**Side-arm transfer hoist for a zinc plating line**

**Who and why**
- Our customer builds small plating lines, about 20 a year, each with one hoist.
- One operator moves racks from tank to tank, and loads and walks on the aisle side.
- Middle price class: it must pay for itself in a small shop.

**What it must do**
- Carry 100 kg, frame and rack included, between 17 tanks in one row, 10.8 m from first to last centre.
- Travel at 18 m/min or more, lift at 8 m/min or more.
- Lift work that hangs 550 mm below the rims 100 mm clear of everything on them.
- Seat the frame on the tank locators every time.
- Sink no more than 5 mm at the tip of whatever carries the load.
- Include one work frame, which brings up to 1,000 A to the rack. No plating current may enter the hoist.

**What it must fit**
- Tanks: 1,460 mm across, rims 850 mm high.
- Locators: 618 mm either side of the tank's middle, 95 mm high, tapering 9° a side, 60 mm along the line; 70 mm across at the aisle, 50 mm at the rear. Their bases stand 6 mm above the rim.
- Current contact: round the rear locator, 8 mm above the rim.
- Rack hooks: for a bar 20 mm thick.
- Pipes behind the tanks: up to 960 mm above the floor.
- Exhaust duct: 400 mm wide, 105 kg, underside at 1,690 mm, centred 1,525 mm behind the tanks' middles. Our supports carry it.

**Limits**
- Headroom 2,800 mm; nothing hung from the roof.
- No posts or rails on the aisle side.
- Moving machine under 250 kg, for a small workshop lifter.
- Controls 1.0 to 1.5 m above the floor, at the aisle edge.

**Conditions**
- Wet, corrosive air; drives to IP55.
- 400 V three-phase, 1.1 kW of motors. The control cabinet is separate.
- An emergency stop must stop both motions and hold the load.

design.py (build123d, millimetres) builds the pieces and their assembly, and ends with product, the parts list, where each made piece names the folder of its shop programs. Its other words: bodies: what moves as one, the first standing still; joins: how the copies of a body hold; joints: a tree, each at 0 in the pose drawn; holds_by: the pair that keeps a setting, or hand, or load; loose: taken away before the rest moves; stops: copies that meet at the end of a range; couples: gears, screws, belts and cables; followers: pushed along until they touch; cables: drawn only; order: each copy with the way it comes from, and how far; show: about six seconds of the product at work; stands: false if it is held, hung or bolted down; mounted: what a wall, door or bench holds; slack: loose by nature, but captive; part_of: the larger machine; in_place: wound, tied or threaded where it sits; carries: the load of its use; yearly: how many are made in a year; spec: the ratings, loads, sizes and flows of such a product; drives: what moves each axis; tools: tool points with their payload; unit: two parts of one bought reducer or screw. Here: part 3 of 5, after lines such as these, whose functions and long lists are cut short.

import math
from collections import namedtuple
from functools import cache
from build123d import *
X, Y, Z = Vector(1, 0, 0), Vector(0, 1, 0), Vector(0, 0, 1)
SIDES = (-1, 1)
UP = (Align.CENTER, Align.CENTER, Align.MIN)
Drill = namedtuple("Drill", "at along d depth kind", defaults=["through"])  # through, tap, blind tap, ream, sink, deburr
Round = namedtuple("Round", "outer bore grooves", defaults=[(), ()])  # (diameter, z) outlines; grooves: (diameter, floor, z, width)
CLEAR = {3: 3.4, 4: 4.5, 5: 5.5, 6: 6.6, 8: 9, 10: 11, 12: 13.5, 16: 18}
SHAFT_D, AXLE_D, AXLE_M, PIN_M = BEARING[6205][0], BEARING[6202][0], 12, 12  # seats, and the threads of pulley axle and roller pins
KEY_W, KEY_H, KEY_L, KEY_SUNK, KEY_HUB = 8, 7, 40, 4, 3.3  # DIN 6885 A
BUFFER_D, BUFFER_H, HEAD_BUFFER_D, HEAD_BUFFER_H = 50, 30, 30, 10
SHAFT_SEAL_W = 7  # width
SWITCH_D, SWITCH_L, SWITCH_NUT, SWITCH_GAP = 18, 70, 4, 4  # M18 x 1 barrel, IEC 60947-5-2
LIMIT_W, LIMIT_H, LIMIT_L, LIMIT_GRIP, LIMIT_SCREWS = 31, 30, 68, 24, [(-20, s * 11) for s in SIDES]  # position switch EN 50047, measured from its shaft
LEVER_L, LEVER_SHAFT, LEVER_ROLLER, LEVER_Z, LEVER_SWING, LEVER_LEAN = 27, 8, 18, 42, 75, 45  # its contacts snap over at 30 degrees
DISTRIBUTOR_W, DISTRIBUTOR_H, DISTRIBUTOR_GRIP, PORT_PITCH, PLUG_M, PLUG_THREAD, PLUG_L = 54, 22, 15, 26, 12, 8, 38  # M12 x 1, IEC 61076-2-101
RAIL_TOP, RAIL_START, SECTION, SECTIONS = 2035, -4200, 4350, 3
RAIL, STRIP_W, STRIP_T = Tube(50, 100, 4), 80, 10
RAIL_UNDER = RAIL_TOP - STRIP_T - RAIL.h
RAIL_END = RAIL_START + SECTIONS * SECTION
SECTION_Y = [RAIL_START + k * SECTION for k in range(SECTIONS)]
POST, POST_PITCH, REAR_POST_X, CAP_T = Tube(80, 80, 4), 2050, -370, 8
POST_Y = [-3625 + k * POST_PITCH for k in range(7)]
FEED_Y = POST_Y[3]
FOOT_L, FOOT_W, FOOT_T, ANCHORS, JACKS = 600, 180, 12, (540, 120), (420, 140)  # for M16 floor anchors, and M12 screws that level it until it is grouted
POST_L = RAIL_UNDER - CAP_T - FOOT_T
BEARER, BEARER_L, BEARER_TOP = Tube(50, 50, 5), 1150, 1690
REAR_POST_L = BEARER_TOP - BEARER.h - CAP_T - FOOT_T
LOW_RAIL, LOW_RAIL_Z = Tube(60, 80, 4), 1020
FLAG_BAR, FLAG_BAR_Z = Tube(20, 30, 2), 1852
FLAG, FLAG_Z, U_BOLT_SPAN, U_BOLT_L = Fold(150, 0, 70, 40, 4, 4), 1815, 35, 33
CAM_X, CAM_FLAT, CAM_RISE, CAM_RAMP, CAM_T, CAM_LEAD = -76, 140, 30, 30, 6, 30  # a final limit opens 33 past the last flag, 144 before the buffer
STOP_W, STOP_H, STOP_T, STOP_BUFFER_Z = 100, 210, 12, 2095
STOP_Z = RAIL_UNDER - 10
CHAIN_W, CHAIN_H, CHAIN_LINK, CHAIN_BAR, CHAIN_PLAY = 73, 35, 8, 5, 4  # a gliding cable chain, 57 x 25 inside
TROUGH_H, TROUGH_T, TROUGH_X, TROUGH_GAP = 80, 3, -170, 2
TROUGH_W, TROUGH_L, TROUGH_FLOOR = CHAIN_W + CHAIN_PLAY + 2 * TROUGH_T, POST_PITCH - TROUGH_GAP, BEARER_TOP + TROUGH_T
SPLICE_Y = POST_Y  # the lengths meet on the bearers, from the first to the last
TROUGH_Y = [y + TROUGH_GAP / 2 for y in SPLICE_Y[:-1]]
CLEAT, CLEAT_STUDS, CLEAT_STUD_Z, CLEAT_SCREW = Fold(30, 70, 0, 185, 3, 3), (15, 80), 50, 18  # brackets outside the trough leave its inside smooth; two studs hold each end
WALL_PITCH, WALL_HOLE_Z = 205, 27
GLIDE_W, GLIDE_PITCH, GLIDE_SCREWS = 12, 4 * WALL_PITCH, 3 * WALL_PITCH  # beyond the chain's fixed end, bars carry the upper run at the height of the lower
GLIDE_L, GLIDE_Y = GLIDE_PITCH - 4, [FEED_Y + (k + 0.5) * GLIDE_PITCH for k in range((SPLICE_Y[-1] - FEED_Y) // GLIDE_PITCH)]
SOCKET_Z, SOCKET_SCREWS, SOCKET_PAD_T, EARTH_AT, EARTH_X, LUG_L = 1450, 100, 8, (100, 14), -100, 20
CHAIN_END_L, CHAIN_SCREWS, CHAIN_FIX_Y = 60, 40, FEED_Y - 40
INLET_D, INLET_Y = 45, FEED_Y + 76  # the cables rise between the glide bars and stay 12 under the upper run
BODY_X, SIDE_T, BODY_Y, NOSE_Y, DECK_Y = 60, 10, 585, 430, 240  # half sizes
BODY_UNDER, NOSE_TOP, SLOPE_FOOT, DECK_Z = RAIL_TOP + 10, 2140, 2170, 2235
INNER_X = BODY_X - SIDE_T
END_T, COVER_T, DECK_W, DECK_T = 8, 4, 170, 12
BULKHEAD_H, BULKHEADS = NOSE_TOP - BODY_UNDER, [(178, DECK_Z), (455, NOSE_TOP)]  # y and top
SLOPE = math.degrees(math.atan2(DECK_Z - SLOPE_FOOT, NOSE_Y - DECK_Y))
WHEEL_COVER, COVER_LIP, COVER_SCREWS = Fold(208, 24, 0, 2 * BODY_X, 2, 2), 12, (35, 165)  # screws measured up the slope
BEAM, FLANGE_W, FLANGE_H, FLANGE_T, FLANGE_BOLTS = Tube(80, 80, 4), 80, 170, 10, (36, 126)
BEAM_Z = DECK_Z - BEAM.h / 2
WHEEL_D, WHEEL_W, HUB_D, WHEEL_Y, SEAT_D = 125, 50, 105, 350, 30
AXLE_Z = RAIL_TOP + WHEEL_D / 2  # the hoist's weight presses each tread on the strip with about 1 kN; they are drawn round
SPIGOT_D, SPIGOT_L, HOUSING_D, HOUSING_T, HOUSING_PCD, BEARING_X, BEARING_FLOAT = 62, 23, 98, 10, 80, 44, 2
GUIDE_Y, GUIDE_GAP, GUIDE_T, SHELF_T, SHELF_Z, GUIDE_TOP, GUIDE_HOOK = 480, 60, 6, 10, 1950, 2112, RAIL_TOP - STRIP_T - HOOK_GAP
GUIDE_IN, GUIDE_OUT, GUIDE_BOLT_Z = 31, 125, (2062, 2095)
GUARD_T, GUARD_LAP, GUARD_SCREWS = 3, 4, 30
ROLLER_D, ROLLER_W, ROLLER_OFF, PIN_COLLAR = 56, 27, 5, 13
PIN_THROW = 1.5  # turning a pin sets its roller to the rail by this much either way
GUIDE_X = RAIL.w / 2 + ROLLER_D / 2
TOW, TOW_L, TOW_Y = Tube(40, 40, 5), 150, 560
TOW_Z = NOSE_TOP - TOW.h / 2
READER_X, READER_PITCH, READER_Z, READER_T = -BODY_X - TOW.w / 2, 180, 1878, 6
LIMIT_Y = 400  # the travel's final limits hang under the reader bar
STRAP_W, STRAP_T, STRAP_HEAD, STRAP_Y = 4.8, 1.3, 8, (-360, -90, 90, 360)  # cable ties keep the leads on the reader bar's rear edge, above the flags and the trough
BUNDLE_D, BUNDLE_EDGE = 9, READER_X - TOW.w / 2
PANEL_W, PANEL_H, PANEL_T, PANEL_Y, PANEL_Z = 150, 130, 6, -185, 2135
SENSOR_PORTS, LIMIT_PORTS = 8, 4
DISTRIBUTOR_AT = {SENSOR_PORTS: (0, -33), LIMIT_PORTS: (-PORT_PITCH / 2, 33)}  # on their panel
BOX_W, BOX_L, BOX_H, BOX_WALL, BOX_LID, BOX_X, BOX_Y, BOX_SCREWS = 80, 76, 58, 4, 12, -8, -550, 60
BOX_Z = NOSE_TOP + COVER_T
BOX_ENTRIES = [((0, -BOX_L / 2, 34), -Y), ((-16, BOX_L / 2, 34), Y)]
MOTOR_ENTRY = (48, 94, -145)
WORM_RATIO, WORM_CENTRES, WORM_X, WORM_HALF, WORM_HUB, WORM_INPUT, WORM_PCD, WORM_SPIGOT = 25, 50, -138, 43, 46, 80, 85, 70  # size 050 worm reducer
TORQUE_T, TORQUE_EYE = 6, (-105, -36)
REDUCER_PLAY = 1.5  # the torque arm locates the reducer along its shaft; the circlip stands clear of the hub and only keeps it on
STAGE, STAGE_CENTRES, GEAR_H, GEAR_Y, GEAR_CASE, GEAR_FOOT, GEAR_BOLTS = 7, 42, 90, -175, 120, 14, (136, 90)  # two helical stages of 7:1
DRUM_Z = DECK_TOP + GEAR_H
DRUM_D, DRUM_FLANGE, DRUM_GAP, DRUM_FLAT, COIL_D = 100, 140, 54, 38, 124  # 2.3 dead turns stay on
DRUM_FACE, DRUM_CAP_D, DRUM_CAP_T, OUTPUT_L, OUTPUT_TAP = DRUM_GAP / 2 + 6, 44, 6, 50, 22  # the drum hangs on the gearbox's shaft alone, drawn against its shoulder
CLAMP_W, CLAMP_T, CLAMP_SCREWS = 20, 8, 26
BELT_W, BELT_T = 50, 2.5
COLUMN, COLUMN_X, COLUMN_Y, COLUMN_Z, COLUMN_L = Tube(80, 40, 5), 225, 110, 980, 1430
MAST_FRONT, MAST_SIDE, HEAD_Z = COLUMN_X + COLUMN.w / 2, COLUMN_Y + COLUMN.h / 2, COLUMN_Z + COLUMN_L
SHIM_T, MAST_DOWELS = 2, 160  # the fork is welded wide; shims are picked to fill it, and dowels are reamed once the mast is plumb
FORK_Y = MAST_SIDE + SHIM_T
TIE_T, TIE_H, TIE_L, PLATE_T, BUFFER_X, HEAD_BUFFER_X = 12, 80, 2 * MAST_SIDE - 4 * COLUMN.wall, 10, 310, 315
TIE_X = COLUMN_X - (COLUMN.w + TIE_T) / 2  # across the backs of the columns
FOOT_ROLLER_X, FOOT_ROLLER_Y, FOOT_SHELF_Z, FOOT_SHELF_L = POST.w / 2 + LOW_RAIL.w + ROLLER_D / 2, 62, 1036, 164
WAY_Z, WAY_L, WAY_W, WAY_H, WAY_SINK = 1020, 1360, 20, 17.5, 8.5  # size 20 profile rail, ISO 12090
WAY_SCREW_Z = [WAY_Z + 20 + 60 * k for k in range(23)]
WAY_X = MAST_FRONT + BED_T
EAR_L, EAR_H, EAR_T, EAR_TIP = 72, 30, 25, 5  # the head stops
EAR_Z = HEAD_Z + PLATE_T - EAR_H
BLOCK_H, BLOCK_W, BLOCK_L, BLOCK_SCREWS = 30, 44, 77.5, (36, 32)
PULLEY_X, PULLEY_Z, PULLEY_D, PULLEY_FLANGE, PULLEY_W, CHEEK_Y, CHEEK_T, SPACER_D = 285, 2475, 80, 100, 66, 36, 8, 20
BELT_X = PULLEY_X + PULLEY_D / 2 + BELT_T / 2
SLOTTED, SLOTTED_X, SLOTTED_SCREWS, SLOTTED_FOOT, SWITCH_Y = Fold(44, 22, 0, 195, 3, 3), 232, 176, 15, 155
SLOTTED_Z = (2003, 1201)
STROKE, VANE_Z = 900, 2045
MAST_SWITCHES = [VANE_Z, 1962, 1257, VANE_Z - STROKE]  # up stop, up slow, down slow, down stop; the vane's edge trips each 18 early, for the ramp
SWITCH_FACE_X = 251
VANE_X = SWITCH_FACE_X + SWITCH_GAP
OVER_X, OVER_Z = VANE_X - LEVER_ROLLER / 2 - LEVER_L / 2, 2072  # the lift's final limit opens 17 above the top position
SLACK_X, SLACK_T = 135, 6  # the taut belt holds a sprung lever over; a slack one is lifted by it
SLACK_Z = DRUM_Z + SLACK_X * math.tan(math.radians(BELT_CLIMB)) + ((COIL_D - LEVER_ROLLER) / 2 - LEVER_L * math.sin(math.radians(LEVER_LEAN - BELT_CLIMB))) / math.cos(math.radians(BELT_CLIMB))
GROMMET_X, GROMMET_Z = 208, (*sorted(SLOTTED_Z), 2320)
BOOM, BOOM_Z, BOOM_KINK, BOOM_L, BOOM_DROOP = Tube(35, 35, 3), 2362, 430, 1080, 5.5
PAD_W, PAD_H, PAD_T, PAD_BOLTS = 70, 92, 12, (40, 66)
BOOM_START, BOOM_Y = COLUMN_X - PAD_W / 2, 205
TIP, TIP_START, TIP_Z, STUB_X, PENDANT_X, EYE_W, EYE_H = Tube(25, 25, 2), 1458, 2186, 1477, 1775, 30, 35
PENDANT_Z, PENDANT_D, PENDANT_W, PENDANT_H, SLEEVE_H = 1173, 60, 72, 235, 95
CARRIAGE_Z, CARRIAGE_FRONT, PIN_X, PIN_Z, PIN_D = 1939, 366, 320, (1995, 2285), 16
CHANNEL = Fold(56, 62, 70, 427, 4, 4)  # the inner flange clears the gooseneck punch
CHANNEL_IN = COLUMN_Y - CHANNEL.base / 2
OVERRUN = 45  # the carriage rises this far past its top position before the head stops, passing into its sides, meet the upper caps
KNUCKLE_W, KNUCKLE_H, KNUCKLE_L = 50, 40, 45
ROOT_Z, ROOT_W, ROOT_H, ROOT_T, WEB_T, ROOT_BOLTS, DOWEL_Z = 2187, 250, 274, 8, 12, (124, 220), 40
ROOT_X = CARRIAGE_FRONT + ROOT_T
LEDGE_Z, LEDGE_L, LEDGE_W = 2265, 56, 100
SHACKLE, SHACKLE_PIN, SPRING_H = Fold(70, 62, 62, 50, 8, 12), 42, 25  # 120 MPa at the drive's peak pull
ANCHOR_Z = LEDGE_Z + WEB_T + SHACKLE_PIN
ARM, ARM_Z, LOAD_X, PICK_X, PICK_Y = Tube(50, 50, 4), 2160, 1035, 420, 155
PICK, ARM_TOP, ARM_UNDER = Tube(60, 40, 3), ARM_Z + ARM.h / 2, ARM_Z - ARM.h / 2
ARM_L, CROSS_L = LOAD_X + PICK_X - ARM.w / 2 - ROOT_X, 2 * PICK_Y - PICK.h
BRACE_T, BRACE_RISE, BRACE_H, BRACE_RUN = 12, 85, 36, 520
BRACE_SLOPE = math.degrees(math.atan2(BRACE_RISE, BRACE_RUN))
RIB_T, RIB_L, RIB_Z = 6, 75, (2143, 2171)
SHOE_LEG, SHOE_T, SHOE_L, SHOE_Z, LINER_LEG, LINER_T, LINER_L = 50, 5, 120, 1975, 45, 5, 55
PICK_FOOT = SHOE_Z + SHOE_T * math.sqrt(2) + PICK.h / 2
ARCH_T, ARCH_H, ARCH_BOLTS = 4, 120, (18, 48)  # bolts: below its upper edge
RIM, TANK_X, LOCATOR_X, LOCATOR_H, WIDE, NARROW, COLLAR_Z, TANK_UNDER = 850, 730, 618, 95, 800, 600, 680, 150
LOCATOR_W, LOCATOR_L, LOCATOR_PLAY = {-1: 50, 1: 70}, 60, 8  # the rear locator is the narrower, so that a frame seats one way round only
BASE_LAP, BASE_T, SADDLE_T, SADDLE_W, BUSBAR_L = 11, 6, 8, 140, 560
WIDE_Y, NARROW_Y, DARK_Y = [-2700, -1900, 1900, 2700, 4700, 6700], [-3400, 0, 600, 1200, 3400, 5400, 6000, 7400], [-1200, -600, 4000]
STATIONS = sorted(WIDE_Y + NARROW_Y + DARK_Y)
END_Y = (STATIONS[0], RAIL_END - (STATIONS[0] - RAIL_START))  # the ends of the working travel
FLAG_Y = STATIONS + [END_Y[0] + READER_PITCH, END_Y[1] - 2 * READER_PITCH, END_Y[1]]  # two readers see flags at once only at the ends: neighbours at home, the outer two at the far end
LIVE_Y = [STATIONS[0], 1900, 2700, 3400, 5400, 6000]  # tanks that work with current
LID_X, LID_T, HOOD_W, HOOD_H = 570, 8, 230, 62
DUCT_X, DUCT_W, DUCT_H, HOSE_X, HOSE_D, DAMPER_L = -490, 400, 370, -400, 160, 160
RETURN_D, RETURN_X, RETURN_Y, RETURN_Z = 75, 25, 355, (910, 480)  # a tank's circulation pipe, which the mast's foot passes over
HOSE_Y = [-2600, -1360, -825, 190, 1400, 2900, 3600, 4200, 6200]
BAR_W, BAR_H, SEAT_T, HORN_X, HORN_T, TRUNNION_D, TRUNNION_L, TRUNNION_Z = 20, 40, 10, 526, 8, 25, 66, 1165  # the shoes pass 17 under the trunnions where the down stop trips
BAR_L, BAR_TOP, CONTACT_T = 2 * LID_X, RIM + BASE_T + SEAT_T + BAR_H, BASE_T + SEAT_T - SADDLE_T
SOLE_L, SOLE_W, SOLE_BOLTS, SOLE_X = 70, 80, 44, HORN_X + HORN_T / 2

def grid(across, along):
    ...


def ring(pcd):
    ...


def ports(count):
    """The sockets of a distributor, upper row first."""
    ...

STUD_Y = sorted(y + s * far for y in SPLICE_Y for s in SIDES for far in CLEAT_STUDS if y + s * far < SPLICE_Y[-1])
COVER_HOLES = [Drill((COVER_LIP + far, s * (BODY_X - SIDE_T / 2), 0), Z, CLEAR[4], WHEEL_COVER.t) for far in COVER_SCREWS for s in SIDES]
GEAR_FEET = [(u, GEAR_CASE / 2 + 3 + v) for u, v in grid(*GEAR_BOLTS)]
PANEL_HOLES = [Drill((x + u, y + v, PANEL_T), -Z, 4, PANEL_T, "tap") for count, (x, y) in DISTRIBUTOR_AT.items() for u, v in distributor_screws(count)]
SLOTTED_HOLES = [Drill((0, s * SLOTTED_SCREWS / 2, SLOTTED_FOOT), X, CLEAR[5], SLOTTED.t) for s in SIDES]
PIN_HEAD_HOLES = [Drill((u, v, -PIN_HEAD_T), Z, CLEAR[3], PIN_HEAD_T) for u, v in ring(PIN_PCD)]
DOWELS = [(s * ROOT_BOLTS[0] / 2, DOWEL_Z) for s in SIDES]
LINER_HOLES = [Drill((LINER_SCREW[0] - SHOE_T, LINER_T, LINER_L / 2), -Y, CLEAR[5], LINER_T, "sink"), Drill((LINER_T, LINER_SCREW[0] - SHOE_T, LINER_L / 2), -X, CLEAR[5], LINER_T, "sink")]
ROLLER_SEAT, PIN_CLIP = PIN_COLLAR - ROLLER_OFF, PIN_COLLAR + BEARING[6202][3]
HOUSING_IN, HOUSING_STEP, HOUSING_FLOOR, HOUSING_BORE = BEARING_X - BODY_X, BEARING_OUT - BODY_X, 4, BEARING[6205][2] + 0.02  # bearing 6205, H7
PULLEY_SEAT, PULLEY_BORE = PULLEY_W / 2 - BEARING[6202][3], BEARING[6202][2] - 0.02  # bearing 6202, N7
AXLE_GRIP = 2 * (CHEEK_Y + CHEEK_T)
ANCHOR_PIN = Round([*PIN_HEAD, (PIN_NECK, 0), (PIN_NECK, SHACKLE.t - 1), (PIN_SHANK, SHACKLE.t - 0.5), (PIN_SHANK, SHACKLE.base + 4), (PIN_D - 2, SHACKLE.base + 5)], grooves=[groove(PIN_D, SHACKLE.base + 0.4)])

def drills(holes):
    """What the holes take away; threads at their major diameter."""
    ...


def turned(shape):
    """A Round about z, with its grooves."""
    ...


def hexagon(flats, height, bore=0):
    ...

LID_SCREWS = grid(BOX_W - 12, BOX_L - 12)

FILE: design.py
def make_chain_end():
    """End bracket, flush with the links, so that the upper run glides over it; the strain relief bridges its +y end."""
    with BuildPart() as end:
        Box(CHAIN_W, CHAIN_END_L, CHAIN_H, align=UP)
        chamfer(end.edges().filter_by(Axis.X).group_by(Axis.Z)[-1], 2)
        with Locations((0, 0, CHAIN_BAR)):
            Box(CHAIN_W - 2 * CHAIN_LINK, CHAIN_END_L, CHAIN_H - 2 * CHAIN_BAR, align=UP, mode=Mode.SUBTRACT)
            with Locations((0, -15)):
                Box(CHAIN_W - 2 * CHAIN_LINK, CHAIN_END_L, CHAIN_H, align=UP, mode=Mode.SUBTRACT)
        add(drills([Drill((s * CHAIN_SCREWS / 2, 0, CHAIN_BAR), -Z, CLEAR[5], CHAIN_BAR, "sink") for s in SIDES]), mode=Mode.SUBTRACT)
    return end.part


def make_feed_socket():
    """Keyed 42-pole socket in a surface housing; the cabinet's cable plugs in along -z."""
    with BuildPart() as socket:
        with BuildSketch():
            RectangleRounded(SOCKET_SCREWS + 14, 45, 5)
            with GridLocations(SOCKET_SCREWS, 1, 2, 1):
                Circle(CLEAR[5] / 2, mode=Mode.SUBTRACT)
        extrude(amount=5)
        with BuildSketch():
            RectangleRounded(SOCKET_SCREWS - 20, 43, 5)
        extrude(amount=55)
        with BuildSketch(Plane.XY.offset(55)):
            RectangleRounded(SOCKET_SCREWS - 30, 34, 2)
            with Locations((20, 17)):
                Rectangle(4, 6, mode=Mode.SUBTRACT)
        extrude(amount=-12, mode=Mode.SUBTRACT)
    return socket.part


PENDANT_KEYS, PENDANT_STOP, PENDANT_FACE = [(s * 12, z) for s in SIDES for z in (45, 82, 119)], 168, PENDANT_D / 2 + 1.5


def make_pendant_case():
    with BuildPart() as case:
        Box(PENDANT_D, PENDANT_W, PENDANT_H, align=UP)
        fillet(case.edges(), 10)
    return case.part


def make_pendant_seal():
    with BuildPart() as seal:
        with BuildSketch(Plane.YZ.offset(-14)):
            with Locations((0, PENDANT_H / 2)):
                RectangleRounded(PENDANT_W + 3, PENDANT_H + 3, 11.5)
                RectangleRounded(PENDANT_W, PENDANT_H, 10, mode=Mode.SUBTRACT)
        extrude(amount=8)
        add(turned(Round([(38, PENDANT_H), (38, PENDANT_H + 18), (28, PENDANT_H + 24), (15, PENDANT_H + SLEEVE_H)])))  # cable sleeve
    return seal.part


def make_pendant_panel():
    with BuildPart() as panel:
        with BuildSketch(Plane.YZ.offset(PENDANT_D / 2)):
            with Locations((0, 28)):
                RectangleRounded(50, 162, 8, align=(Align.CENTER, Align.MIN))
        extrude(amount=PENDANT_FACE - PENDANT_D / 2)
    return panel.part


def make_pendant_button():
    return turned(Round([(22, 0), (22, 4), (19, 8)]))


def make_stop_button():
    return turned(Round([(28, 0), (28, 8), (20, 8), (20, 15), (40, 15), (40, 23), (28, 29)]))


# ---- Plating plant; origin on the floor under a tank's middle
def make_tank(width):
    with BuildPart() as tank:
        for inset, low, high in ((0, RIM - 12, RIM), (6, COLLAR_Z, RIM - 12), (60, TANK_UNDER, COLLAR_Z)):
            with Locations((0, 0, low)):
                Box(2 * (TANK_X - inset), width - 4 - inset, high - low, align=UP)
        with Locations(grid(2 * TANK_X - 130, width - 90)):
            Box(50, 50, COLLAR_Z, align=UP)  # corner ribs and legs
        with Locations((0, 0, TANK_UNDER + 15)):
            Box(2 * TANK_X - 150, width - 94, RIM - TANK_UNDER - 27, align=UP, mode=Mode.SUBTRACT)
            Box(2 * LID_X - 30, width - 330, RIM, align=UP, mode=Mode.SUBTRACT)
        with BuildSketch(Plane.XY.offset(RIM)):
            for s in SIDES:
                with Locations((s * LOCATOR_X, 0)):
                    Rectangle(LOCATOR_W[s], LOCATOR_L)
        extrude(amount=LOCATOR_H, taper=9)  # bar locators
        for s in SIDES:
            with Locations((s * LOCATOR_X, 0, RIM)):
                Box(LOCATOR_W[s] + 2 * BASE_LAP, LOCATOR_L + 2 * BASE_LAP, BASE_T, align=UP)
    return tank.part


def make_cathode_saddle():
    """Lies round the rear locator, 2 proud of its base; the busbar toward +x comes from the tank's rectifier."""
    reach = TANK_X - LOCATOR_X - 20
    with BuildPart() as saddle:
        with BuildSketch():
            with Locations((reach, 0)):
                Rectangle(reach + 45, SADDLE_W, align=(Align.MAX, Align.CENTER))
            Rectangle(LOCATOR_W[-1] + 2 * BASE_LAP, LOCATOR_L + 2 * BASE_LAP, mode=Mode.SUBTRACT)
        extrude(amount=SADDLE_T)
        with BuildSketch():
            with Locations((reach, 0)):
                Rectangle(reach + 40, BUSBAR_L, align=(Align.MAX, Align.CENTER))
            with Locations((reach - 10, 0)):
                Rectangle(reach + 40, BUSBAR_L - 20, align=(Align.MAX, Align.CENTER), mode=Mode.SUBTRACT)
        extrude(amount=60)
    return saddle.part


def make_lid(width):
    with BuildPart() as lid:
        Box(2 * LID_X, width - 300, LID_T, align=UP)
        with Locations((LID_X, 0)):
            Box(130, 24, 3 * LID_T, mode=Mode.SUBTRACT)
        with BuildSketch(Plane((145, 0, LID_T), x_dir=X, z_dir=-Y)) as handle:
            Rectangle(430, 55, align=(Align.CENTER, Align.MIN))
            chamfer(handle.vertices().group_by(Axis.Y)[-1], 14)
            with GridLocations(236, 1, 2, 1):
                RectangleRounded(156, 76, 10, mode=Mode.SUBTRACT)
        extrude(amount=6, both=True)
        for x, length in ((-205, 34), (0, 94), (205, 34)):
            with Locations((145 + x, 0, LID_T)):
                Box(length, 28, 4, align=UP)  # the handle's feet
    return lid.part


def make_hood(near):
    """Rim exhaust hood with six slots a side; near: the height of its side toward -y."""
    half = HOOD_W / 2
    with BuildPart() as hood:
        with BuildSketch(Plane.YZ):
            Polygon((-half, 0), (half, 0), (half, 28), (30, HOOD_H), (-30, HOOD_H), (-half, near), align=None)
        extrude(amount=LID_X, both=True)
        with BuildSketch(*[Plane.YZ.offset(5 - LID_X + 189 * k) for k in range(6)]):
            Polygon((-half, 4), (half, 4), (half, 23), (30, HOOD_H - 5), (-30, HOOD_H - 5), (-half, near - 5), align=None)
        extrude(amount=184, mode=Mode.SUBTRACT)
    return hood.part


DRAIN_X, DRAIN_Z, SUPPLY_X, SUPPLY_Z, VALVE_Z = TANK_X + 32, 220, TANK_X - 20, (470, 425), 580


def pipe(d, *corners):
    """A run of plastic pipe with a socket at each end."""
    with BuildPart() as run:
        with BuildLine() as path:
            FilletPolyline(*corners, radius=0.8 * d) if len(corners) > 2 else Line(*corners)
        with BuildSketch(Plane(corners[0], z_dir=Vector(corners[1]) - Vector(corners[0]))):
            Circle(d / 2)
        sweep(path=path.wire())
        for end, inward in (corners[:2], corners[:-3:-1]):
            with Locations(Plane(end, z_dir=Vector(inward) - Vector(end))):
                Cylinder(0.66 * d, d, align=UP)
    return run.part


def make_pipework(width):
    half, fill = width / 2 - 1, width / 2 - 150
    with BuildPart() as pipes:
        add(pipe(50, (DRAIN_X, -half, DRAIN_Z), (DRAIN_X, half, DRAIN_Z)))
        add(pipe(32, (TANK_X - 6, -fill, 790), (DRAIN_X, -fill, 790), (DRAIN_X, -fill, DRAIN_Z)))
        for z in SUPPLY_Z:
            add(pipe(25, (SUPPLY_X, -half, z), (SUPPLY_X, half, z)))
        for y, reach in ((fill, 58), (-fill, 85)):
            with Locations((TANK_X - 60, y, sum(SUPPLY_Z) / 2)):
                Box(reach, 20, 84, align=(Align.MIN, Align.CENTER, Align.CENTER))  # wall clips
        add(pipe(25, (LID_X + 30, fill, RIM), (LID_X + 30, fill, RIM + 48), (DRAIN_X, fill, RIM + 48), (DRAIN_X, fill, SUPPLY_Z[0]), (TANK_X - 4, fill, SUPPLY_Z[0])))
        add(pipe(16, (SUPPLY_X, 0, SUPPLY_Z[0]), (SUPPLY_X, 0, COLLAR_Z)))
        with Locations((DRAIN_X, fill, VALVE_Z)):
            Cylinder(22, 80)  # ball valve
        with Locations((TANK_X - 55, fill, RIM)):
            Box(14, 22, 40, align=UP)
            with Locations(Plane((0, 0, 48), z_dir=X)):
                Cylinder(18, 16)  # clip on the rim
    return pipes.part


def make_return_pipe():
    """From the tank's rear wall, up between the posts and over the rim."""
    back, (top, low) = LOAD_X - TANK_X, RETURN_Z
    with BuildPart() as loop:
        add(pipe(RETURN_D, (back + 40, 0, low), (RETURN_X, 0, low), (RETURN_X, 0, top), (back + 20, 0, top)))
        with Locations((back + 50, 0, RIM)):
            Cylinder(0.6 * RETURN_D, top - RIM + RETURN_D / 2, align=UP)
    return loop.part


def make_valve_handle():
    with BuildPart() as handle:
        Cylinder(7, 14, align=UP)
        with BuildSketch(Plane.XY.offset(14)):
            SlotOverall(70, 20)
        extrude(amount=12)
    return handle.part


def make_heater_head():
    with BuildPart() as head:
        add(turned(Round([(56, 0), (56, 38), (62, 38), (62, 48), (56, 52)])))
        with Locations(Plane((26, 0, 20), z_dir=X)):
            add([hexagon(22, 14), turned(Round([(20, 14), (20, 26), (12, 34)]))])  # gland
    return head.part


def make_duct():
    """Along y from its near end, standing on z = 0."""
    length = RAIL_END - RAIL_START
    with BuildPart() as duct:
        Box(DUCT_W, length, DUCT_H, align=(Align.CENTER, Align.MIN, Align.MIN))
        with Locations([(0, y - RAIL_START + 120, DUCT_H / 2) for y in POST_Y]):
            Box(DUCT_W + 40, 16, DUCT_H + 40)  # flanges
        with Locations((0, 6, 6)):
            Box(DUCT_W - 12, length, DUCT_H - 12, align=(Align.CENTER, Align.MIN, Align.MIN), mode=Mode.SUBTRACT)
        with Locations([(HOSE_X - DUCT_X, y - RAIL_START, 0) for y in HOSE_Y]):
            Cylinder(HOSE_D / 2 - 15, 14, mode=Mode.SUBTRACT)
    return duct.part


def make_damper():
    """The stub between duct and hose, with its lever and the hose's clamp band; hangs from the origin."""
    band = [(HOSE_D, 8 - DAMPER_L), (HOSE_D + 4, 8 - DAMPER_L), (HOSE_D + 4, 20 - DAMPER_L), (HOSE_D, 20 - DAMPER_L)]
    with BuildPart() as damper:
        add(turned(Round([(HOSE_D, -DAMPER_L), *band, (HOSE_D, 0)], [(HOSE_D - 30, -DAMPER_L), (HOSE_D - 30, 0)])))
        with Locations(Plane((5 - HOSE_D / 2, 0, -110), z_dir=-X)):
            Cylinder(10, 90, align=UP)
    return damper.part


def make_hose():
    """Corrugated; hangs from the origin and turns toward +x."""
    radius, straight, ribs = LOAD_X - TANK_X + 6 - HOSE_X, 225 - DAMPER_L, 36
    rings = [(Plane.XY.offset(-straight * k / 4), k % 2) for k in range(4)]
    for k in range(2 * ribs + 1):
        turn = math.pi / 2 * k / (2 * ribs)
        rings.append((Plane((radius * (1 - math.cos(turn)), 0, -straight - radius * math.sin(turn)), x_dir=(math.cos(turn), 0, math.sin(turn)), z_dir=(-math.sin(turn), 0, math.cos(turn))), k % 2))
    with BuildPart() as hose:
        add(Solid.make_loft([Wire.make_circle(HOSE_D / 2 - 6 + 6 * crest, plane) for plane, crest in rings], ruled=True))
    return hose.part


def make_rack():
    """Hangs on the work bar's top at the origin, with plates to be zinc plated."""
    with BuildPart() as rack:
        with Locations([(s * 300, 0, 6) for s in SIDES]):
            Box(25, BAR_W + 13, 120, align=(Align.CENTER, Align.CENTER, Align.MAX))
        Box(700, BAR_W + 1, 108, align=(Align.CENTER, Align.CENTER, Align.MAX), mode=Mode.SUBTRACT)
        with Locations((0, BAR_W / 2, -69)):
            Box(700, 20, 78, mode=Mode.SUBTRACT)  # the hooks' mouths
        with Locations([(s * 300, 0, -290) for s in SIDES]):
            Box(25, 8, 360)
        with Locations([(0, 0, -160 - 150 * k) for k in range(3)]):
            Box(860, 8, 16)
            with Locations([(140 * (k - 2.5), 0, -60) for k in range(6)]):
                Box(100, 5, 110)
    return rack.part


# ---- Where the copies stand
def on(x, y, z, up=Z, across=None):
    return Plane((x, y, z), x_dir=across or (Y if abs(Vector(up).X) > 0.9 else X), z_dir=up).location


def slant(degrees, level):
    return level * math.cos(math.radians(degrees)) + Z * math.sin(math.radians(degrees))


GUIDES = [on(0, j * GUIDE_Y, 0, Z, i * X) for i in SIDES for j in SIDES]
ROLLERS = [g * Pos(GUIDE_X, 0, SHELF_Z + SHELF_T) for g in GUIDES] + [on(FOOT_ROLLER_X, s * FOOT_ROLLER_Y, FOOT_SHELF_Z, -Z) for s in SIDES]
COVERS = [on(0, s * NOSE_Y, SLOPE_FOOT, slant(SLOPE - 90, -s * Y), slant(SLOPE, -s * Y)) * Pos(-COVER_LIP, 0, -WHEEL_COVER.t) for s in SIDES]
WHEELS = [on(0, s * WHEEL_Y, AXLE_Z, X, Z) for s in SIDES]
DRUM_AT, PULLEY_AT, WORM_AT = on(0, 0, DRUM_Z, Y, -X), on(PULLEY_X, 0, PULLEY_Z, Y), on(WORM_X, WHEEL_Y, AXLE_Z, X, Y)
REAR_HOUSINGS, FRONT_HOUSINGS = [[w * on(0, 0, s * BODY_X, s * Z) for w in WHEELS] for s in SIDES]
HOUSINGS = REAR_HOUSINGS + FRONT_HOUSINGS
GUARDS = [g * on(GUIDE_OUT, 0, SHELF_Z + SHELF_T / 2, X) for g in GUIDES]
LIFT_MOTOR, TRAVEL_MOTOR = on(0, GEAR_Y, DRUM_Z, Y, -X), on(WORM_X, WHEEL_Y - WORM_INPUT, AXLE_Z + WORM_CENTRES, Y, -X)
BLOCKS = [on(WAY_X, s * COLUMN_Y, z, X, Z) for s in SIDES for z in PIN_Z]
PINS = [on(PIN_X, s * (CHANNEL_IN + CHANNEL.base), z, -s * Y) for s in SIDES for z in PIN_Z]
ANCHOR_AT = on(BELT_X, -SHACKLE.base / 2, ANCHOR_Z, Y)
PICKS = [(-1, 0), (1, -PICK_Y), (1, PICK_Y)]
SHOES = [on(LOAD_X + s * (PICK_X - PICK.w / 2), y, SHOE_Z, s * X, slant(45, s * Y)) for s, y in PICKS]
END_BUFFERS = [on(0, RAIL_START, STOP_BUFFER_Z, Y), on(0, RAIL_END, STOP_BUFFER_Z, -Y)]
BUFFERS, HEAD_BUFFERS = [[on(x, s * COLUMN_Y, z, way) for s in SIDES] for x, z, way in ((BUFFER_X, COLUMN_Z, Z), (HEAD_BUFFER_X, EAR_Z, -Z))]
MAST_BOLTS = [on(COLUMN_X + u, s * (FORK_Y + FLANGE_T), BEAM_Z + v, s * Y) for s in SIDES for u, v in grid(*FLANGE_BOLTS)]
ARM_BOLTS = [on(ROOT_X, u, ROOT_Z + v, X) for u, v in grid(*ROOT_BOLTS)]
BOX_AT, PENDANT_AT = Pos(BOX_X, BOX_Y, BOX_Z), Pos(PENDANT_X, BOOM_Y, PENDANT_Z)
READER_FACE = FLAG_Z + FLAG.t + SWITCH_GAP
SLOTTED_AT = [on(SLOTTED_X, -MAST_SIDE, z, X, -Y) for z in SLOTTED_Z]
SWITCHES = [(on(SWITCH_FACE_X, -SWITCH_Y, z, -X), SWITCH_FACE_X - SLOTTED_X - SLOTTED.t, SLOTTED.t) for z in MAST_SWITCHES]  # place, face to bracket, bracket
SWITCHES += [(Pos(READER_X, k * READER_PITCH, READER_FACE), READER_Z - READER_FACE, READER_T) for k in (-1, 0, 1)]
LIMITS = [on(READER_X, s * LIMIT_Y, READER_Z, -Z, -s * Y) for s in SIDES] + [on(OVER_X, MAST_SIDE, OVER_Z, Y)]
SLACK_AT, PANEL_AT = on(SLACK_X, -LEVER_Z, SLACK_Z, Y, Z), on(-BODY_X, PANEL_Y, PANEL_Z, -X)
DISTRIBUTORS = {count: PANEL_AT * Pos(*at, PANEL_T) for count, at in DISTRIBUTOR_AT.items()}
PLUGS = [place * Pos(u, v, DISTRIBUTOR_H) for count, place in DISTRIBUTORS.items() for u, v in ports(count)]
CLEATS = {s: [on(TROUGH_X + s * TROUGH_W / 2, y, BEARER_TOP, Z, s * X) for y in SPLICE_Y] for s in SIDES}
STUDS = [on(TROUGH_X + s * (TROUGH_W / 2 - TROUGH_T), y, BEARER_TOP + CLEAT_STUD_Z, s * X) for s in SIDES for y in STUD_Y]
CHAIN_ENDS = [Pos(TROUGH_X, CHAIN_FIX_Y, TROUGH_FLOOR), Pos(TROUGH_X, -TOW_Y, NOSE_TOP)]
SOCKET_AT = on(REAR_POST_X, FEED_Y + POST.h / 2 + SOCKET_PAD_T, SOCKET_Z, Y, Z)
LUGS = [SOCKET_AT * on(*EARTH_AT, 0, Z, -X), on(EARTH_X, -TOW_Y, NOSE_TOP, Z, Y)]
WORK_Y = STATIONS[0]
BAR_BOLTS = [on(LOAD_X + u + v, WORK_Y, RIM + (BASE_T if u > 0 else SADDLE_T), -Z) for u, v in grid(2 * SOLE_X, SOLE_BOLTS)]
RAIL_ENDS = [(RAIL_START, -Y), (RAIL_END, Y)]

AT = {
    "Post foot": [Pos(REAR_POST_X / 2, y, 0) for y in POST_Y],
    "Post": [Pos(0, y, FOOT_T) for y in POST_Y],
    "Rear post": [Pos(REAR_POST_X, y, FOOT_T) for y in POST_Y],
    "Socket pad": [SOCKET_AT * Pos(0, 0, -SOCKET_PAD_T)],
    "Post cap": [Pos(x, y, FOOT_T + length) for x, length in ((0, POST_L), (REAR_POST_X, REAR_POST_L)) for y in POST_Y],
    "Bearer": [on(-POST.w / 2 - BEARER_L, y, BEARER_TOP - BEARER.h / 2, X) for y in POST_Y],
    "Top rail": [on(0, y, RAIL_UNDER + RAIL.h / 2, Y) for y in SECTION_Y],
    "Running strip": [on(0, y, RAIL_TOP - STRIP_T / 2, Y) for y in SECTION_Y],
    "Lower rail": [on((POST.w + LOW_RAIL.w) / 2, y, LOW_RAIL_Z, Y) for y in SECTION_Y],
    "Flag bar": [on((POST.w + FLAG_BAR.w) / 2, y, FLAG_BAR_Z, Y) for y in SECTION_Y],
    "Bearer plug": [on(-POST.w / 2 - BEARER_L, y, BEARER_TOP - BEARER.h / 2, -X) for y in POST_Y],
    "Lower rail plug": [on((POST.w + LOW_RAIL.w) / 2, y, LOW_RAIL_Z, way) for y, way in RAIL_ENDS],
    "Flag bar plug": [on((POST.w + FLAG_BAR.w) / 2, y, FLAG_BAR_Z, way) for y, way in RAIL_ENDS],
    "Limit cam": [on(CAM_X, y + s * (LIMIT_Y + CAM_LEAD), FLAG_BAR_Z - FLAG_BAR.h / 2 - CAM_T * (s < 0), -s * Z) for s, y in zip(SIDES, END_Y)],
    "Station flag": [Pos(POST.w / 2 - FLAG.base, y, FLAG_Z) for y in FLAG_Y],
    "Flag clamp": [on(POST.w / 2 + FLAG_BAR.w, y, FLAG_BAR_Z, X, Z) for y in FLAG_Y],
    "Flag nut": [on(POST.w / 2 - FLAG.t, y, FLAG_BAR_Z + s * U_BOLT_SPAN / 2, -X) for y in FLAG_Y for s in SIDES],
    "End stop": [on(0, RAIL_START, STOP_Z, -Y), on(0, RAIL_END, STOP_Z, Y, -X)],
    "End buffer": END_BUFFERS,
    "End buffer stud": END_BUFFERS,
    "Buffer": BUFFERS,
    "Buffer stud": BUFFERS,
    "Head buffer": HEAD_BUFFERS,
    "Head buffer stud": HEAD_BUFFERS,
    "Chain trough": [Pos(TROUGH_X, y, BEARER_TOP) for y in TROUGH_Y],
    "Trough overhang": [on(TROUGH_X, SPLICE_Y[0] - TROUGH_GAP / 2, BEARER_TOP, Z, -X)],
    "Trough bracket": CLEATS[-1] + CLEATS[1],
    "Trough stud": STUDS,
    "Trough nut": [stud * Pos(0, 0, TROUGH_T + CLEAT.t) for stud in STUDS],
    "Trough screw": [cleat * Pos(CLEAT_SCREW, 0, CLEAT.t) for s in SIDES for cleat in CLEATS[s]],
    "Glide bar": [on(TROUGH_X + s * (TROUGH_W / 2 - TROUGH_T - GLIDE_W / 2), y + GLIDE_L / 2, TROUGH_FLOOR, -Y) for s in SIDES for y in GLIDE_Y],
    "Glide screw": [on(TROUGH_X + s * TROUGH_W / 2, y + k * GLIDE_SCREWS / 2, BEARER_TOP + WALL_HOLE_Z, s * X) for s in SIDES for y in GLIDE_Y for k in SIDES],
    "Chain end": CHAIN_ENDS,
    "Chain screw": [end * Pos(s * CHAIN_SCREWS / 2, 0, CHAIN_BAR) for end in CHAIN_ENDS for s in SIDES],
    "Chain nut": [CHAIN_ENDS[0] * on(s * CHAIN_SCREWS / 2, 0, -TROUGH_T, -Z) for s in SIDES],
    "Feed socket": [SOCKET_AT],
    "Socket screw": [SOCKET_AT * Pos(s * SOCKET_SCREWS / 2, 0, 5) for s in SIDES],
    "Trough grommet": [Pos(TROUGH_X, INLET_Y, TROUGH_FLOOR)],
    "Earth lug": LUGS,
    "Earth screw": [lug * Pos(0, 0, 1) for lug in LUGS],
    "Trolley side": [on(s * INNER_X, 0, AXLE_Z, s * X, s * Y) for s in SIDES],
    "Trolley end": [on(0, s * BODY_Y, (BOX_Z + BODY_UNDER) / 2, s * Y) for s in SIDES],
    "Bulkhead": [on(0, s * y, top - BULKHEAD_H / 2, s * Y) for y, top in BULKHEADS for s in SIDES],
    "Nose cover": [on(0, s * NOSE_Y, NOSE_TOP, Z, -s * X) for s in SIDES],
    "Wheel cover": COVERS,
    "Cover screw": [cover * on(*hole.at, -Z) for cover in COVERS for hole in COVER_HOLES],
    "Deck": [Pos(0, 0, DECK_Z)],
    "Distributor panel": [PANEL_AT],
    "Mast beam": [on(BODY_X, s * (FORK_Y + FLANGE_T + BEAM.w / 2), BEAM_Z, X) for s in SIDES],
    "Beam cap": [on(MAST_FRONT, s * (FORK_Y + FLANGE_T + BEAM.w / 2), BEAM_Z, X) for s in SIDES],
    "Mast flange": [on(COLUMN_X, s * FORK_Y, BEAM_Z, s * Y) for s in SIDES],
    "Mast shim": [on(COLUMN_X, s * MAST_SIDE, BEAM_Z, s * Y) for s in SIDES],
    "Mast dowel": [on(COLUMN_X, s * (FORK_Y + FLANGE_T), BEAM_Z + k * MAST_DOWELS / 2, -s * Y) for s in SIDES for k in SIDES],
    "Tow arm": [on(-BODY_X - TOW_L, -TOW_Y, TOW_Z, X)],
    "Reader hanger": [Pos(READER_X, s * TOW_Y, READER_Z + READER_T) for s in SIDES],
    "Reader bar": [Pos(READER_X, 0, READER_Z)],
    "Torque boss": [WORM_AT * on(*TORQUE_EYE, -WORM_X - BODY_X, -Z)],
    "Guide cheek": [g * on(GUIDE_X, y, SHELF_Z, -Y) for g in GUIDES for y in (-GUIDE_GAP / 2, GUIDE_GAP / 2 + GUIDE_T)],
    "Guide back": [g * on(BODY_X, 0, GUIDE_HOOK, X) for g in GUIDES],
    "Guide shelf": [g * Pos(GUIDE_X, 0, SHELF_Z) for g in GUIDES],
    "Guide bolt": [g * on(BODY_X + SHELF_T, 0, z, X) for g in GUIDES for z in GUIDE_BOLT_Z],
    "Guide cover": GUARDS,

    "Guide cover screw": [cover * Pos(s * GUARD_SCREWS / 2, 0, GUARD_T) for cover in GUARDS for s in SIDES],
    "Roller pin": [r * Rot(0, 0, 90) for r in ROLLERS],
    "Guide roller": [r * Pos(0, 0, ROLLER_OFF) for r in ROLLERS],
    "Roller inner ring": [r * Pos(0, 0, PIN_COLLAR) for r in ROLLERS],
    "Roller outer ring": [r * Pos(0, 0, PIN_COLLAR) for r in ROLLERS],
    "Roller bore circlip": [r * Pos(0, 0, PIN_CLIP) for r in ROLLERS],
    "Roller pin circlip": [r * Pos(0, 0, PIN_CLIP) for r in ROLLERS],
    "Roller cap": [r * Pos(0, 0, PIN_CLIP + 2) for r in ROLLERS],
    "Roller nut": [r * on(0, PIN_THROW, -SHELF_T, -Z) for r in ROLLERS],
    "Wheel hub": [w * Pos(0, 0, -WHEEL_W / 2) for w in WHEELS],
    "Tyre": [w * Pos(0, 0, -WHEEL_W / 2) for w in WHEELS],
    "Idle shaft": WHEELS[:1],
    "Drive shaft": WHEELS[1:],
    "Key": [w * on(SEAT_D / 2 - KEY_SUNK, 0, 0, X, Z) for w in WHEELS] + [WHEELS[1] * on(SHAFT_D / 2 - KEY_SUNK, 0, WORM_X, X, Z)],
    "Wheel circlip": [w * on(0, 0, -WHEEL_W / 2, -Z) for w in WHEELS],
    "Shaft inner ring": [h * Pos(0, 0, HOUSING_IN) for h in HOUSINGS],
    "Shaft outer ring": [h * Pos(0, 0, HOUSING_IN) for h in HOUSINGS],
    "Bearing housing": FRONT_HOUSINGS,
    "Open housing": REAR_HOUSINGS,
    "Housing circlip": [h * on(0, 0, HOUSING_IN, -Z) for h in REAR_HOUSINGS],
    "Shaft circlip": [h * Pos(0, 0, HOUSING_STEP) for h in REAR_HOUSINGS],
    "Housing cap": [REAR_HOUSINGS[0] * Pos(0, 0, HOUSING_T - SHAFT_SEAL_W)],
    "Shaft seal": [REAR_HOUSINGS[1] * on(0, 0, HOUSING_T, -Z)],
    "Housing bolt": [h * Pos(u, v, HOUSING_T) for h in HOUSINGS for u, v in ring(HOUSING_PCD)],
    "Worm case": [WORM_AT],
    "Worm wheel": [WHEELS[1] * Pos(0, 0, WORM_X)],
    "Reducer circlip": [WORM_AT * on(0, 0, -WORM_HUB - REDUCER_PLAY, -Z)],
    "Torque arm": [WORM_AT * Pos(0, 0, WORM_HALF)],
    "Torque arm screw": [WORM_AT * Pos(u, v, WORM_HALF + TORQUE_T) for u, v in ring(WORM_PCD)],
    "Torque bolt": [WORM_AT * on(*TORQUE_EYE, WORM_HALF, -Z)],
    "Helical case": [LIFT_MOTOR],
    "Countershaft": [LIFT_MOTOR * Pos(0, -STAGE_CENTRES, 0)],
    "Output shaft": [LIFT_MOTOR],
    "Gearbox bolt": [LIFT_MOTOR * on(u, GEAR_FOOT - GEAR_H, v, Y) for u, v in GEAR_FEET],
    "Drum": [DRUM_AT],
    "Drum cap": [DRUM_AT * Pos(0, 0, DRUM_FACE)],
    "Drum bolt": [DRUM_AT * Pos(0, 0, DRUM_FACE + DRUM_CAP_T)],
    "Belt clamp": [DRUM_AT * Pos(0, DRUM_FLAT + BELT_T + CLAMP_T / 2, -BELT_W / 2)],
    "Clamp screw": [DRUM_AT * on(0, DRUM_FLAT + BELT_T + CLAMP_T, s * CLAMP_SCREWS / 2, Y) for s in SIDES],
    "Belt coil": [DRUM_AT],
    "Near column": [Pos(COLUMN_X, -COLUMN_Y, COLUMN_Z)],
    "Far column": [Pos(COLUMN_X, COLUMN_Y, COLUMN_Z)],
    "Mast sleeve": [b * Pos(0, 0, -FLANGE_T - SHIM_T - COLUMN.h) for b in MAST_BOLTS],
    "Pad sleeve": [on(COLUMN_X + u, MAST_SIDE - COLUMN.h, BOOM_Z + v, Y) for u, v in grid(*PAD_BOLTS)],
    "Mast tie": [on(TIE_X, -TIE_L / 2, COLUMN_Z + TIE_H / 2, Y)],
    "Mast foot": [Pos(COLUMN_X, s * COLUMN_Y, COLUMN_Z - PLATE_T) for s in SIDES],
    "Mast head": [Pos(COLUMN_X, 0, HEAD_Z)],
    "Head stop": [on(MAST_FRONT, s * COLUMN_Y + EAR_T / 2, EAR_Z, -Y) for s in SIDES],
    "Rail bed": [on(MAST_FRONT, s * COLUMN_Y, WAY_Z, Z, -Y) for s in SIDES],
    "Slack bracket": [on(COLUMN_X, -LEVER_Z, HEAD_Z, -Y)],
    "Roller shelf": [Pos(FOOT_ROLLER_X, 0, FOOT_SHELF_Z)],
    "Pulley cheek": [on(PULLEY_X, y, PULLEY_Z, -Y) for y in (-CHEEK_Y, CHEEK_Y + CHEEK_T)],
    "Switch bracket": SLOTTED_AT,
    "Bracket screw": [bracket * on(SLOTTED.t, *hole.at[1:], X) for bracket in SLOTTED_AT for hole in SLOTTED_HOLES],
    "Mast bolt": MAST_BOLTS,
    "Mast nut": [b * on(0, 0, -FLANGE_T - SHIM_T - COLUMN.h, -Z) for b in MAST_BOLTS],
    "Pulley": [PULLEY_AT],
    "Pulley inner ring": [PULLEY_AT * on(0, 0, s * PULLEY_SEAT, s * Z) for s in SIDES],
    "Pulley outer ring": [PULLEY_AT * on(0, 0, s * PULLEY_SEAT, s * Z) for s in SIDES],
    "Short spacer": [PULLEY_AT * Pos(0, 0, CHEEK_Y)],
    "Long spacer": [PULLEY_AT * Pos(0, 0, -PULLEY_SEAT)],
    "Pulley axle": [PULLEY_AT * Pos(0, 0, -AXLE_GRIP / 2)],
    "Pulley nut": [PULLEY_AT * Pos(0, 0, AXLE_GRIP / 2)],
    "Guide rail": [on(WAY_X, s * COLUMN_Y, WAY_Z + WAY_L / 2, X, Z) for s in SIDES],
    "Guide block": BLOCKS,
    "Rail screw": [on(WAY_X + WAY_H - WAY_SINK, s * COLUMN_Y, z, X) for s in SIDES for z in WAY_SCREW_Z],
    "Outrigger pad": [on(COLUMN_X, MAST_SIDE, BOOM_Z, Y)],
    "Outrigger spacer": [on(COLUMN_X, MAST_SIDE + PAD_T, BOOM_Z, Y)],
    "Outrigger root": [on(BOOM_START, BOOM_Y, BOOM_Z, X)],
    "Outrigger boom": [on(BOOM_KINK, BOOM_Y, BOOM_Z, slant(-BOOM_DROOP, X))],
    "Outrigger stub": [on(STUB_X, BOOM_Y, TIP_Z + TIP.h / 2, Z, -Y)],
    "Outrigger tip": [on(TIP_START, BOOM_Y, TIP_Z, X)],
    "Cable eye": [Pos(PENDANT_X, BOOM_Y, TIP_Z - EYE_H / 2)],
    "Outrigger bolt": [on(COLUMN_X + u, MAST_SIDE + PAD_T, BOOM_Z + v, Y) for u, v in grid(*PAD_BOLTS)],
    "Outrigger nut": [on(COLUMN_X + u, MAST_SIDE - COLUMN.h, BOOM_Z + v, -Y) for u, v in grid(*PAD_BOLTS)],
    "Knuckle": [on(WAY_X + BLOCK_H + KNUCKLE_H / 2, s * COLUMN_Y - KNUCKLE_L / 2, z, Y, Z) for s in SIDES for z in PIN_Z],
    "Knuckle screw": [b * Pos(u, v, BLOCK_H + KNUCKLE_H) for b in BLOCKS for u, v in grid(*BLOCK_SCREWS)],
    "Knuckle pin": PINS,
    "Pin screw": [p * on(*hole.at, -Z) for p in PINS for hole in PIN_HEAD_HOLES],
    "Pin circlip": [ANCHOR_AT * Pos(0, 0, ANCHOR_PIN.grooves[0][2])],
    "Near carriage side": [on(CARRIAGE_FRONT, -CHANNEL_IN, CARRIAGE_Z + CHANNEL.width / 2, -X, -Y)],
    "Far carriage side": [on(CARRIAGE_FRONT, CHANNEL_IN, CARRIAGE_Z + CHANNEL.width / 2, -X, Y)],
    "Carriage cap": [Pos(CARRIAGE_FRONT - (CHANNEL.right + CHANNEL.t) / 2, s * COLUMN_Y, z) for s in SIDES for z in (CARRIAGE_Z, EAR_Z - HEAD_BUFFER_H - OVERRUN - COVER_T)],
    "Carriage web": [on(CARRIAGE_FRONT - WEB_T, 0, ROOT_Z, X)],
    "Anchor ledge": [Pos(BELT_X, 0, LEDGE_Z)],
    "Switch vane": [on(VANE_X, s * (CHANNEL_IN + CHANNEL.base), VANE_Z, s * Y) for s in SIDES],
    "Belt shackle": [on(BELT_X, -SHACKLE.base / 2, LEDGE_Z + WEB_T, Z, Y)],
    "Anchor pin": [ANCHOR_AT],
    "Belt eye": [on(BELT_X, 0, ANCHOR_Z, -Y)],
    "Anchor bolt": [Pos(BELT_X, 0, LEDGE_Z + WEB_T + SHACKLE.t)],
    "Anchor spring": [on(BELT_X, 0, LEDGE_Z, -Z)],
    "Anchor washer": [on(BELT_X, 0, LEDGE_Z - SPRING_H, -Z)],
    "Anchor nut": [on(BELT_X, 0, LEDGE_Z - SPRING_H - 3, -Z)],
    "Arm dowel": [on(CARRIAGE_FRONT - WEB_T, u, ROOT_Z + v, X) for u, v in DOWELS],
    "Arm bolt": ARM_BOLTS,
    "Arm root": [on(CARRIAGE_FRONT, 0, ROOT_Z, X)],
    "Arm tube": [on(ROOT_X, 0, ARM_Z, X)],
    "Arm brace": [on(ROOT_X, BRACE_T / 2, ARM_TOP, -Y, slant(-BRACE_SLOPE, X))],
    "Arm rib": [on(ROOT_X, s * ARM.w / 2, z + RIB_T * (s < 0), s * Z) for z in RIB_Z for s in SIDES],
    "Brace rib": [on(ROOT_X, s * BRACE_T / 2, ARM_TOP + BRACE_RISE + RIB_T * (s < 0), s * Z) for s in SIDES],
    "Crosshead": [on(LOAD_X + PICK_X, -CROSS_L / 2, ARM_Z, Y)],
    "Crosshead arch": [on(LOAD_X + PICK_X + PICK.w / 2, 0, ARM_TOP, X)],
    "Arch bolt": [on(LOAD_X + PICK_X + PICK.w / 2 + ARCH_T, s * PICK_Y, ARM_TOP - drop, X) for s in SIDES for drop in ARCH_BOLTS],
    "Inner pick up": [Pos(LOAD_X - PICK_X, 0, PICK_FOOT + COVER_T)],
    "Outer pick up": [Pos(LOAD_X + PICK_X, s * PICK_Y, PICK_FOOT + COVER_T) for s in SIDES],
    "Pick up cap": [Pos(LOAD_X + PICK_X, s * PICK_Y, ARM_TOP) for s in SIDES] + [Pos(LOAD_X + s * PICK_X, y, PICK_FOOT) for s, y in PICKS],
    "Shoe": SHOES,
    "Shoe liner": [s * Pos(SHOE_T, SHOE_T, SHOE_L - LINER_L) for s in SHOES],
    "Liner screw": [s * Pos(SHOE_T, SHOE_T, SHOE_L - LINER_L) * on(*hole.at, -hole.along) for s in SHOES for hole in LINER_HOLES],
    "Proximity switch": [place for place, _, _ in SWITCHES],
    "Limit switch": LIMITS,
    "Limit lever": [place * Rot(0, 0, turn) for place, turn in zip(LIMITS, (90 - LEVER_LEAN, LEVER_LEAN - 90, 0))],
    "Slack belt switch": [SLACK_AT],
    "Slack belt lever": [SLACK_AT * Rot(0, 0, 90 - LEVER_LEAN)],
    "Limit screw": [place * Pos(u, v, LIMIT_GRIP) for place in (*LIMITS, SLACK_AT) for u, v in LIMIT_SCREWS],
    "Sensor distributor": [DISTRIBUTORS[SENSOR_PORTS]],
    "Limit distributor": [DISTRIBUTORS[LIMIT_PORTS]],
    "Distributor screw": [PANEL_AT * Pos(hole.at) * Pos(0, 0, DISTRIBUTOR_GRIP) for hole in PANEL_HOLES],
    "Lead plug": PLUGS[:-1],
    "Bridging plug": PLUGS[-1:],
    "Cable tie": [Pos(BUNDLE_EDGE, y, READER_Z) for y in STRAP_Y],
    "Tow plug": [on(-BODY_X - TOW_L, -TOW_Y, TOW_Z, -X), Pos(READER_X, TOW_Y, NOSE_TOP - TOW.h)],
    "Switch nut": [place * Pos(0, 0, z) for place, reach, t in SWITCHES for z in (reach - SWITCH_NUT, reach + t)],
    "Grommet": [on(GROMMET_X, -MAST_SIDE, z, -Y) for z in GROMMET_Z],
    "Boom bush": [on(BOOM_START, BOOM_Y, BOOM_Z, -X), on(BOOM_KINK, BOOM_Y, BOOM_Z, slant(-BOOM_DROOP, X)) * Pos(0, 0, BOOM_L)],
    "Junction box": [BOX_AT],
    "Terminals": [BOX_AT * Pos(0, 0, BOX_WALL)],
    "Box screw": [BOX_AT * Pos(s * BOX_SCREWS / 2, 0, BOX_WALL) for s in SIDES],
    "Box lid": [BOX_AT * Pos(0, 0, BOX_H)],
    "Lid screw": [BOX_AT * Pos(u, v, BOX_H + BOX_LID) for u, v in LID_SCREWS],
    "Gland": [BOX_AT * on(*at, way) for at, way in BOX_ENTRIES] + [m * on(*MOTOR_ENTRY, X) for m in (LIFT_MOTOR, TRAVEL_MOTOR)] + [on(PENDANT_X, BOOM_Y, TIP_Z + s * EYE_H / 2, s * Z) for s in SIDES],
    "Pendant case": [PENDANT_AT],
    "Pendant seal": [PENDANT_AT],
    "Pendant panel": [PENDANT_AT],
    "Pendant button": [PENDANT_AT * on(PENDANT_FACE, y, z, X) for y, z in PENDANT_KEYS],
    "Stop button": [PENDANT_AT * on(PENDANT_FACE, 0, PENDANT_STOP, X)],
    "Work bar": [on(LOAD_X - BAR_L / 2, WORK_Y, BAR_TOP - BAR_H / 2, X)],
    "Bar seat": [Pos(LOAD_X + LOCATOR_X, WORK_Y, RIM + BASE_T)],
    "Contact seat": [on(LOAD_X - LOCATOR_X, WORK_Y, RIM + SADDLE_T, Z, -X)],
    "Horn sole": [Pos(LOAD_X + s * SOLE_X, WORK_Y, BAR_TOP) for s in SIDES],
    "Bar bolt": BAR_BOLTS,
    "Bar nut": [Pos(bolt.position.X, WORK_Y, BAR_TOP + HORN_T) for bolt in BAR_BOLTS],
    "Inner horn": [on(LOAD_X - HORN_X, WORK_Y, BAR_TOP + HORN_T, -X, -Y)],
    "Outer horn": [on(LOAD_X + HORN_X, WORK_Y, BAR_TOP + HORN_T, X)],
    "Trunnion": [on(LOAD_X + s * (HORN_X + HORN_T), WORK_Y + y, TRUNNION_Z, -s * X) for s, y in PICKS],
    "Rack": [Pos(LOAD_X, WORK_Y, BAR_TOP)],
    "Wide tank": [Pos(LOAD_X, y, 0) for y in WIDE_Y],
    "Narrow tank": [Pos(LOAD_X, y, 0) for y in NARROW_Y],
    "Dark tank": [Pos(LOAD_X, y, 0) for y in DARK_Y],
    "Wide lid": [Pos(LOAD_X, y, RIM) for y in WIDE_Y],
    "Narrow lid": [Pos(LOAD_X, y, RIM) for y in NARROW_Y if y != WORK_Y],
    "Dark lid": [Pos(LOAD_X, y, RIM) for y in DARK_Y],
    "Hood": [on(LOAD_X, y, RIM, Z, s * X) for y, s in ((-2290, 1), (-1490, -1), (1500, -1), (2300, 1), (3100, 1), (5100, 1), (7100, -1))],
    "Low hood": [Pos(LOAD_X, y, RIM) for y in (880, 6300)],
    "Dark hood": [Pos(LOAD_X, y, RIM) for y in (-910, -330, 3700, 4300)],
    "Wide pipework": [Pos(LOAD_X, y, 0) for y in WIDE_Y],
    "Narrow pipework": [Pos(LOAD_X, y, 0) for y in NARROW_Y + DARK_Y],
    "Return pipe": [Pos(0, RETURN_Y, 0)],
    "Valve handle": [on(LOAD_X + DRAIN_X + 22, y + (WIDE if y in WIDE_Y else NARROW) / 2 - 150, VALVE_Z, X, Z) for y in WIDE_Y + NARROW_Y + DARK_Y],
    "Heater head": [Pos(LOAD_X + LID_X + 32, y, RIM) for y in (-2170, 1300)],
    "Cathode saddle": [on(LOAD_X - LOCATOR_X, y, RIM, Z, -X) for y in LIVE_Y],
    "Duct": [Pos(DUCT_X, RAIL_START, BEARER_TOP)],
    "Damper": [Pos(HOSE_X, y, BEARER_TOP) for y in HOSE_Y],
    "Hose": [Pos(HOSE_X, y, BEARER_TOP - DAMPER_L) for y in HOSE_Y],
}
for axis, motor in (("Lift", LIFT_MOTOR), ("Travel", TRAVEL_MOTOR)):
    AT |= {f"{axis} {part}": [motor] for part in ("motor housing", "motor cowl", "motor terminals", "stator", "rotor", "fan", "brake coil", "brake disc")}
    AT[f"{axis} motor bearing"] = [motor * Pos(0, 0, z) for z in (-15, -193)]


def placed(piece, name):
    return [place * piece for place in AT[name]]


# ---- Words for the product's lists
def copies(*names):
    """All copies of these pieces; a name with a number stands for itself."""
    return [copy for name in names for copy in ([f"{name}-{k + 1}" for k in range(len(AT[name]))] if name in AT else [name])]


def some(name, *numbers):
    return [f"{name}-{k}" for k in numbers]


def joined(first, second, how="weld"):
    """Pairs the copies off in turn; the fewer are shared evenly."""
    a, b = (copies(n) if isinstance(n, str) else n for n in (first, second))
    count = max(len(a), len(b))
    return [[a[k * len(a) // count], b[k * len(b) // count], how] for k in range(count)]


def put(what, way, travel=60, **more):
    return {"put": copies(*([what] if isinstance(what, str) else what)), "from": list(way), "travel": travel, **more}
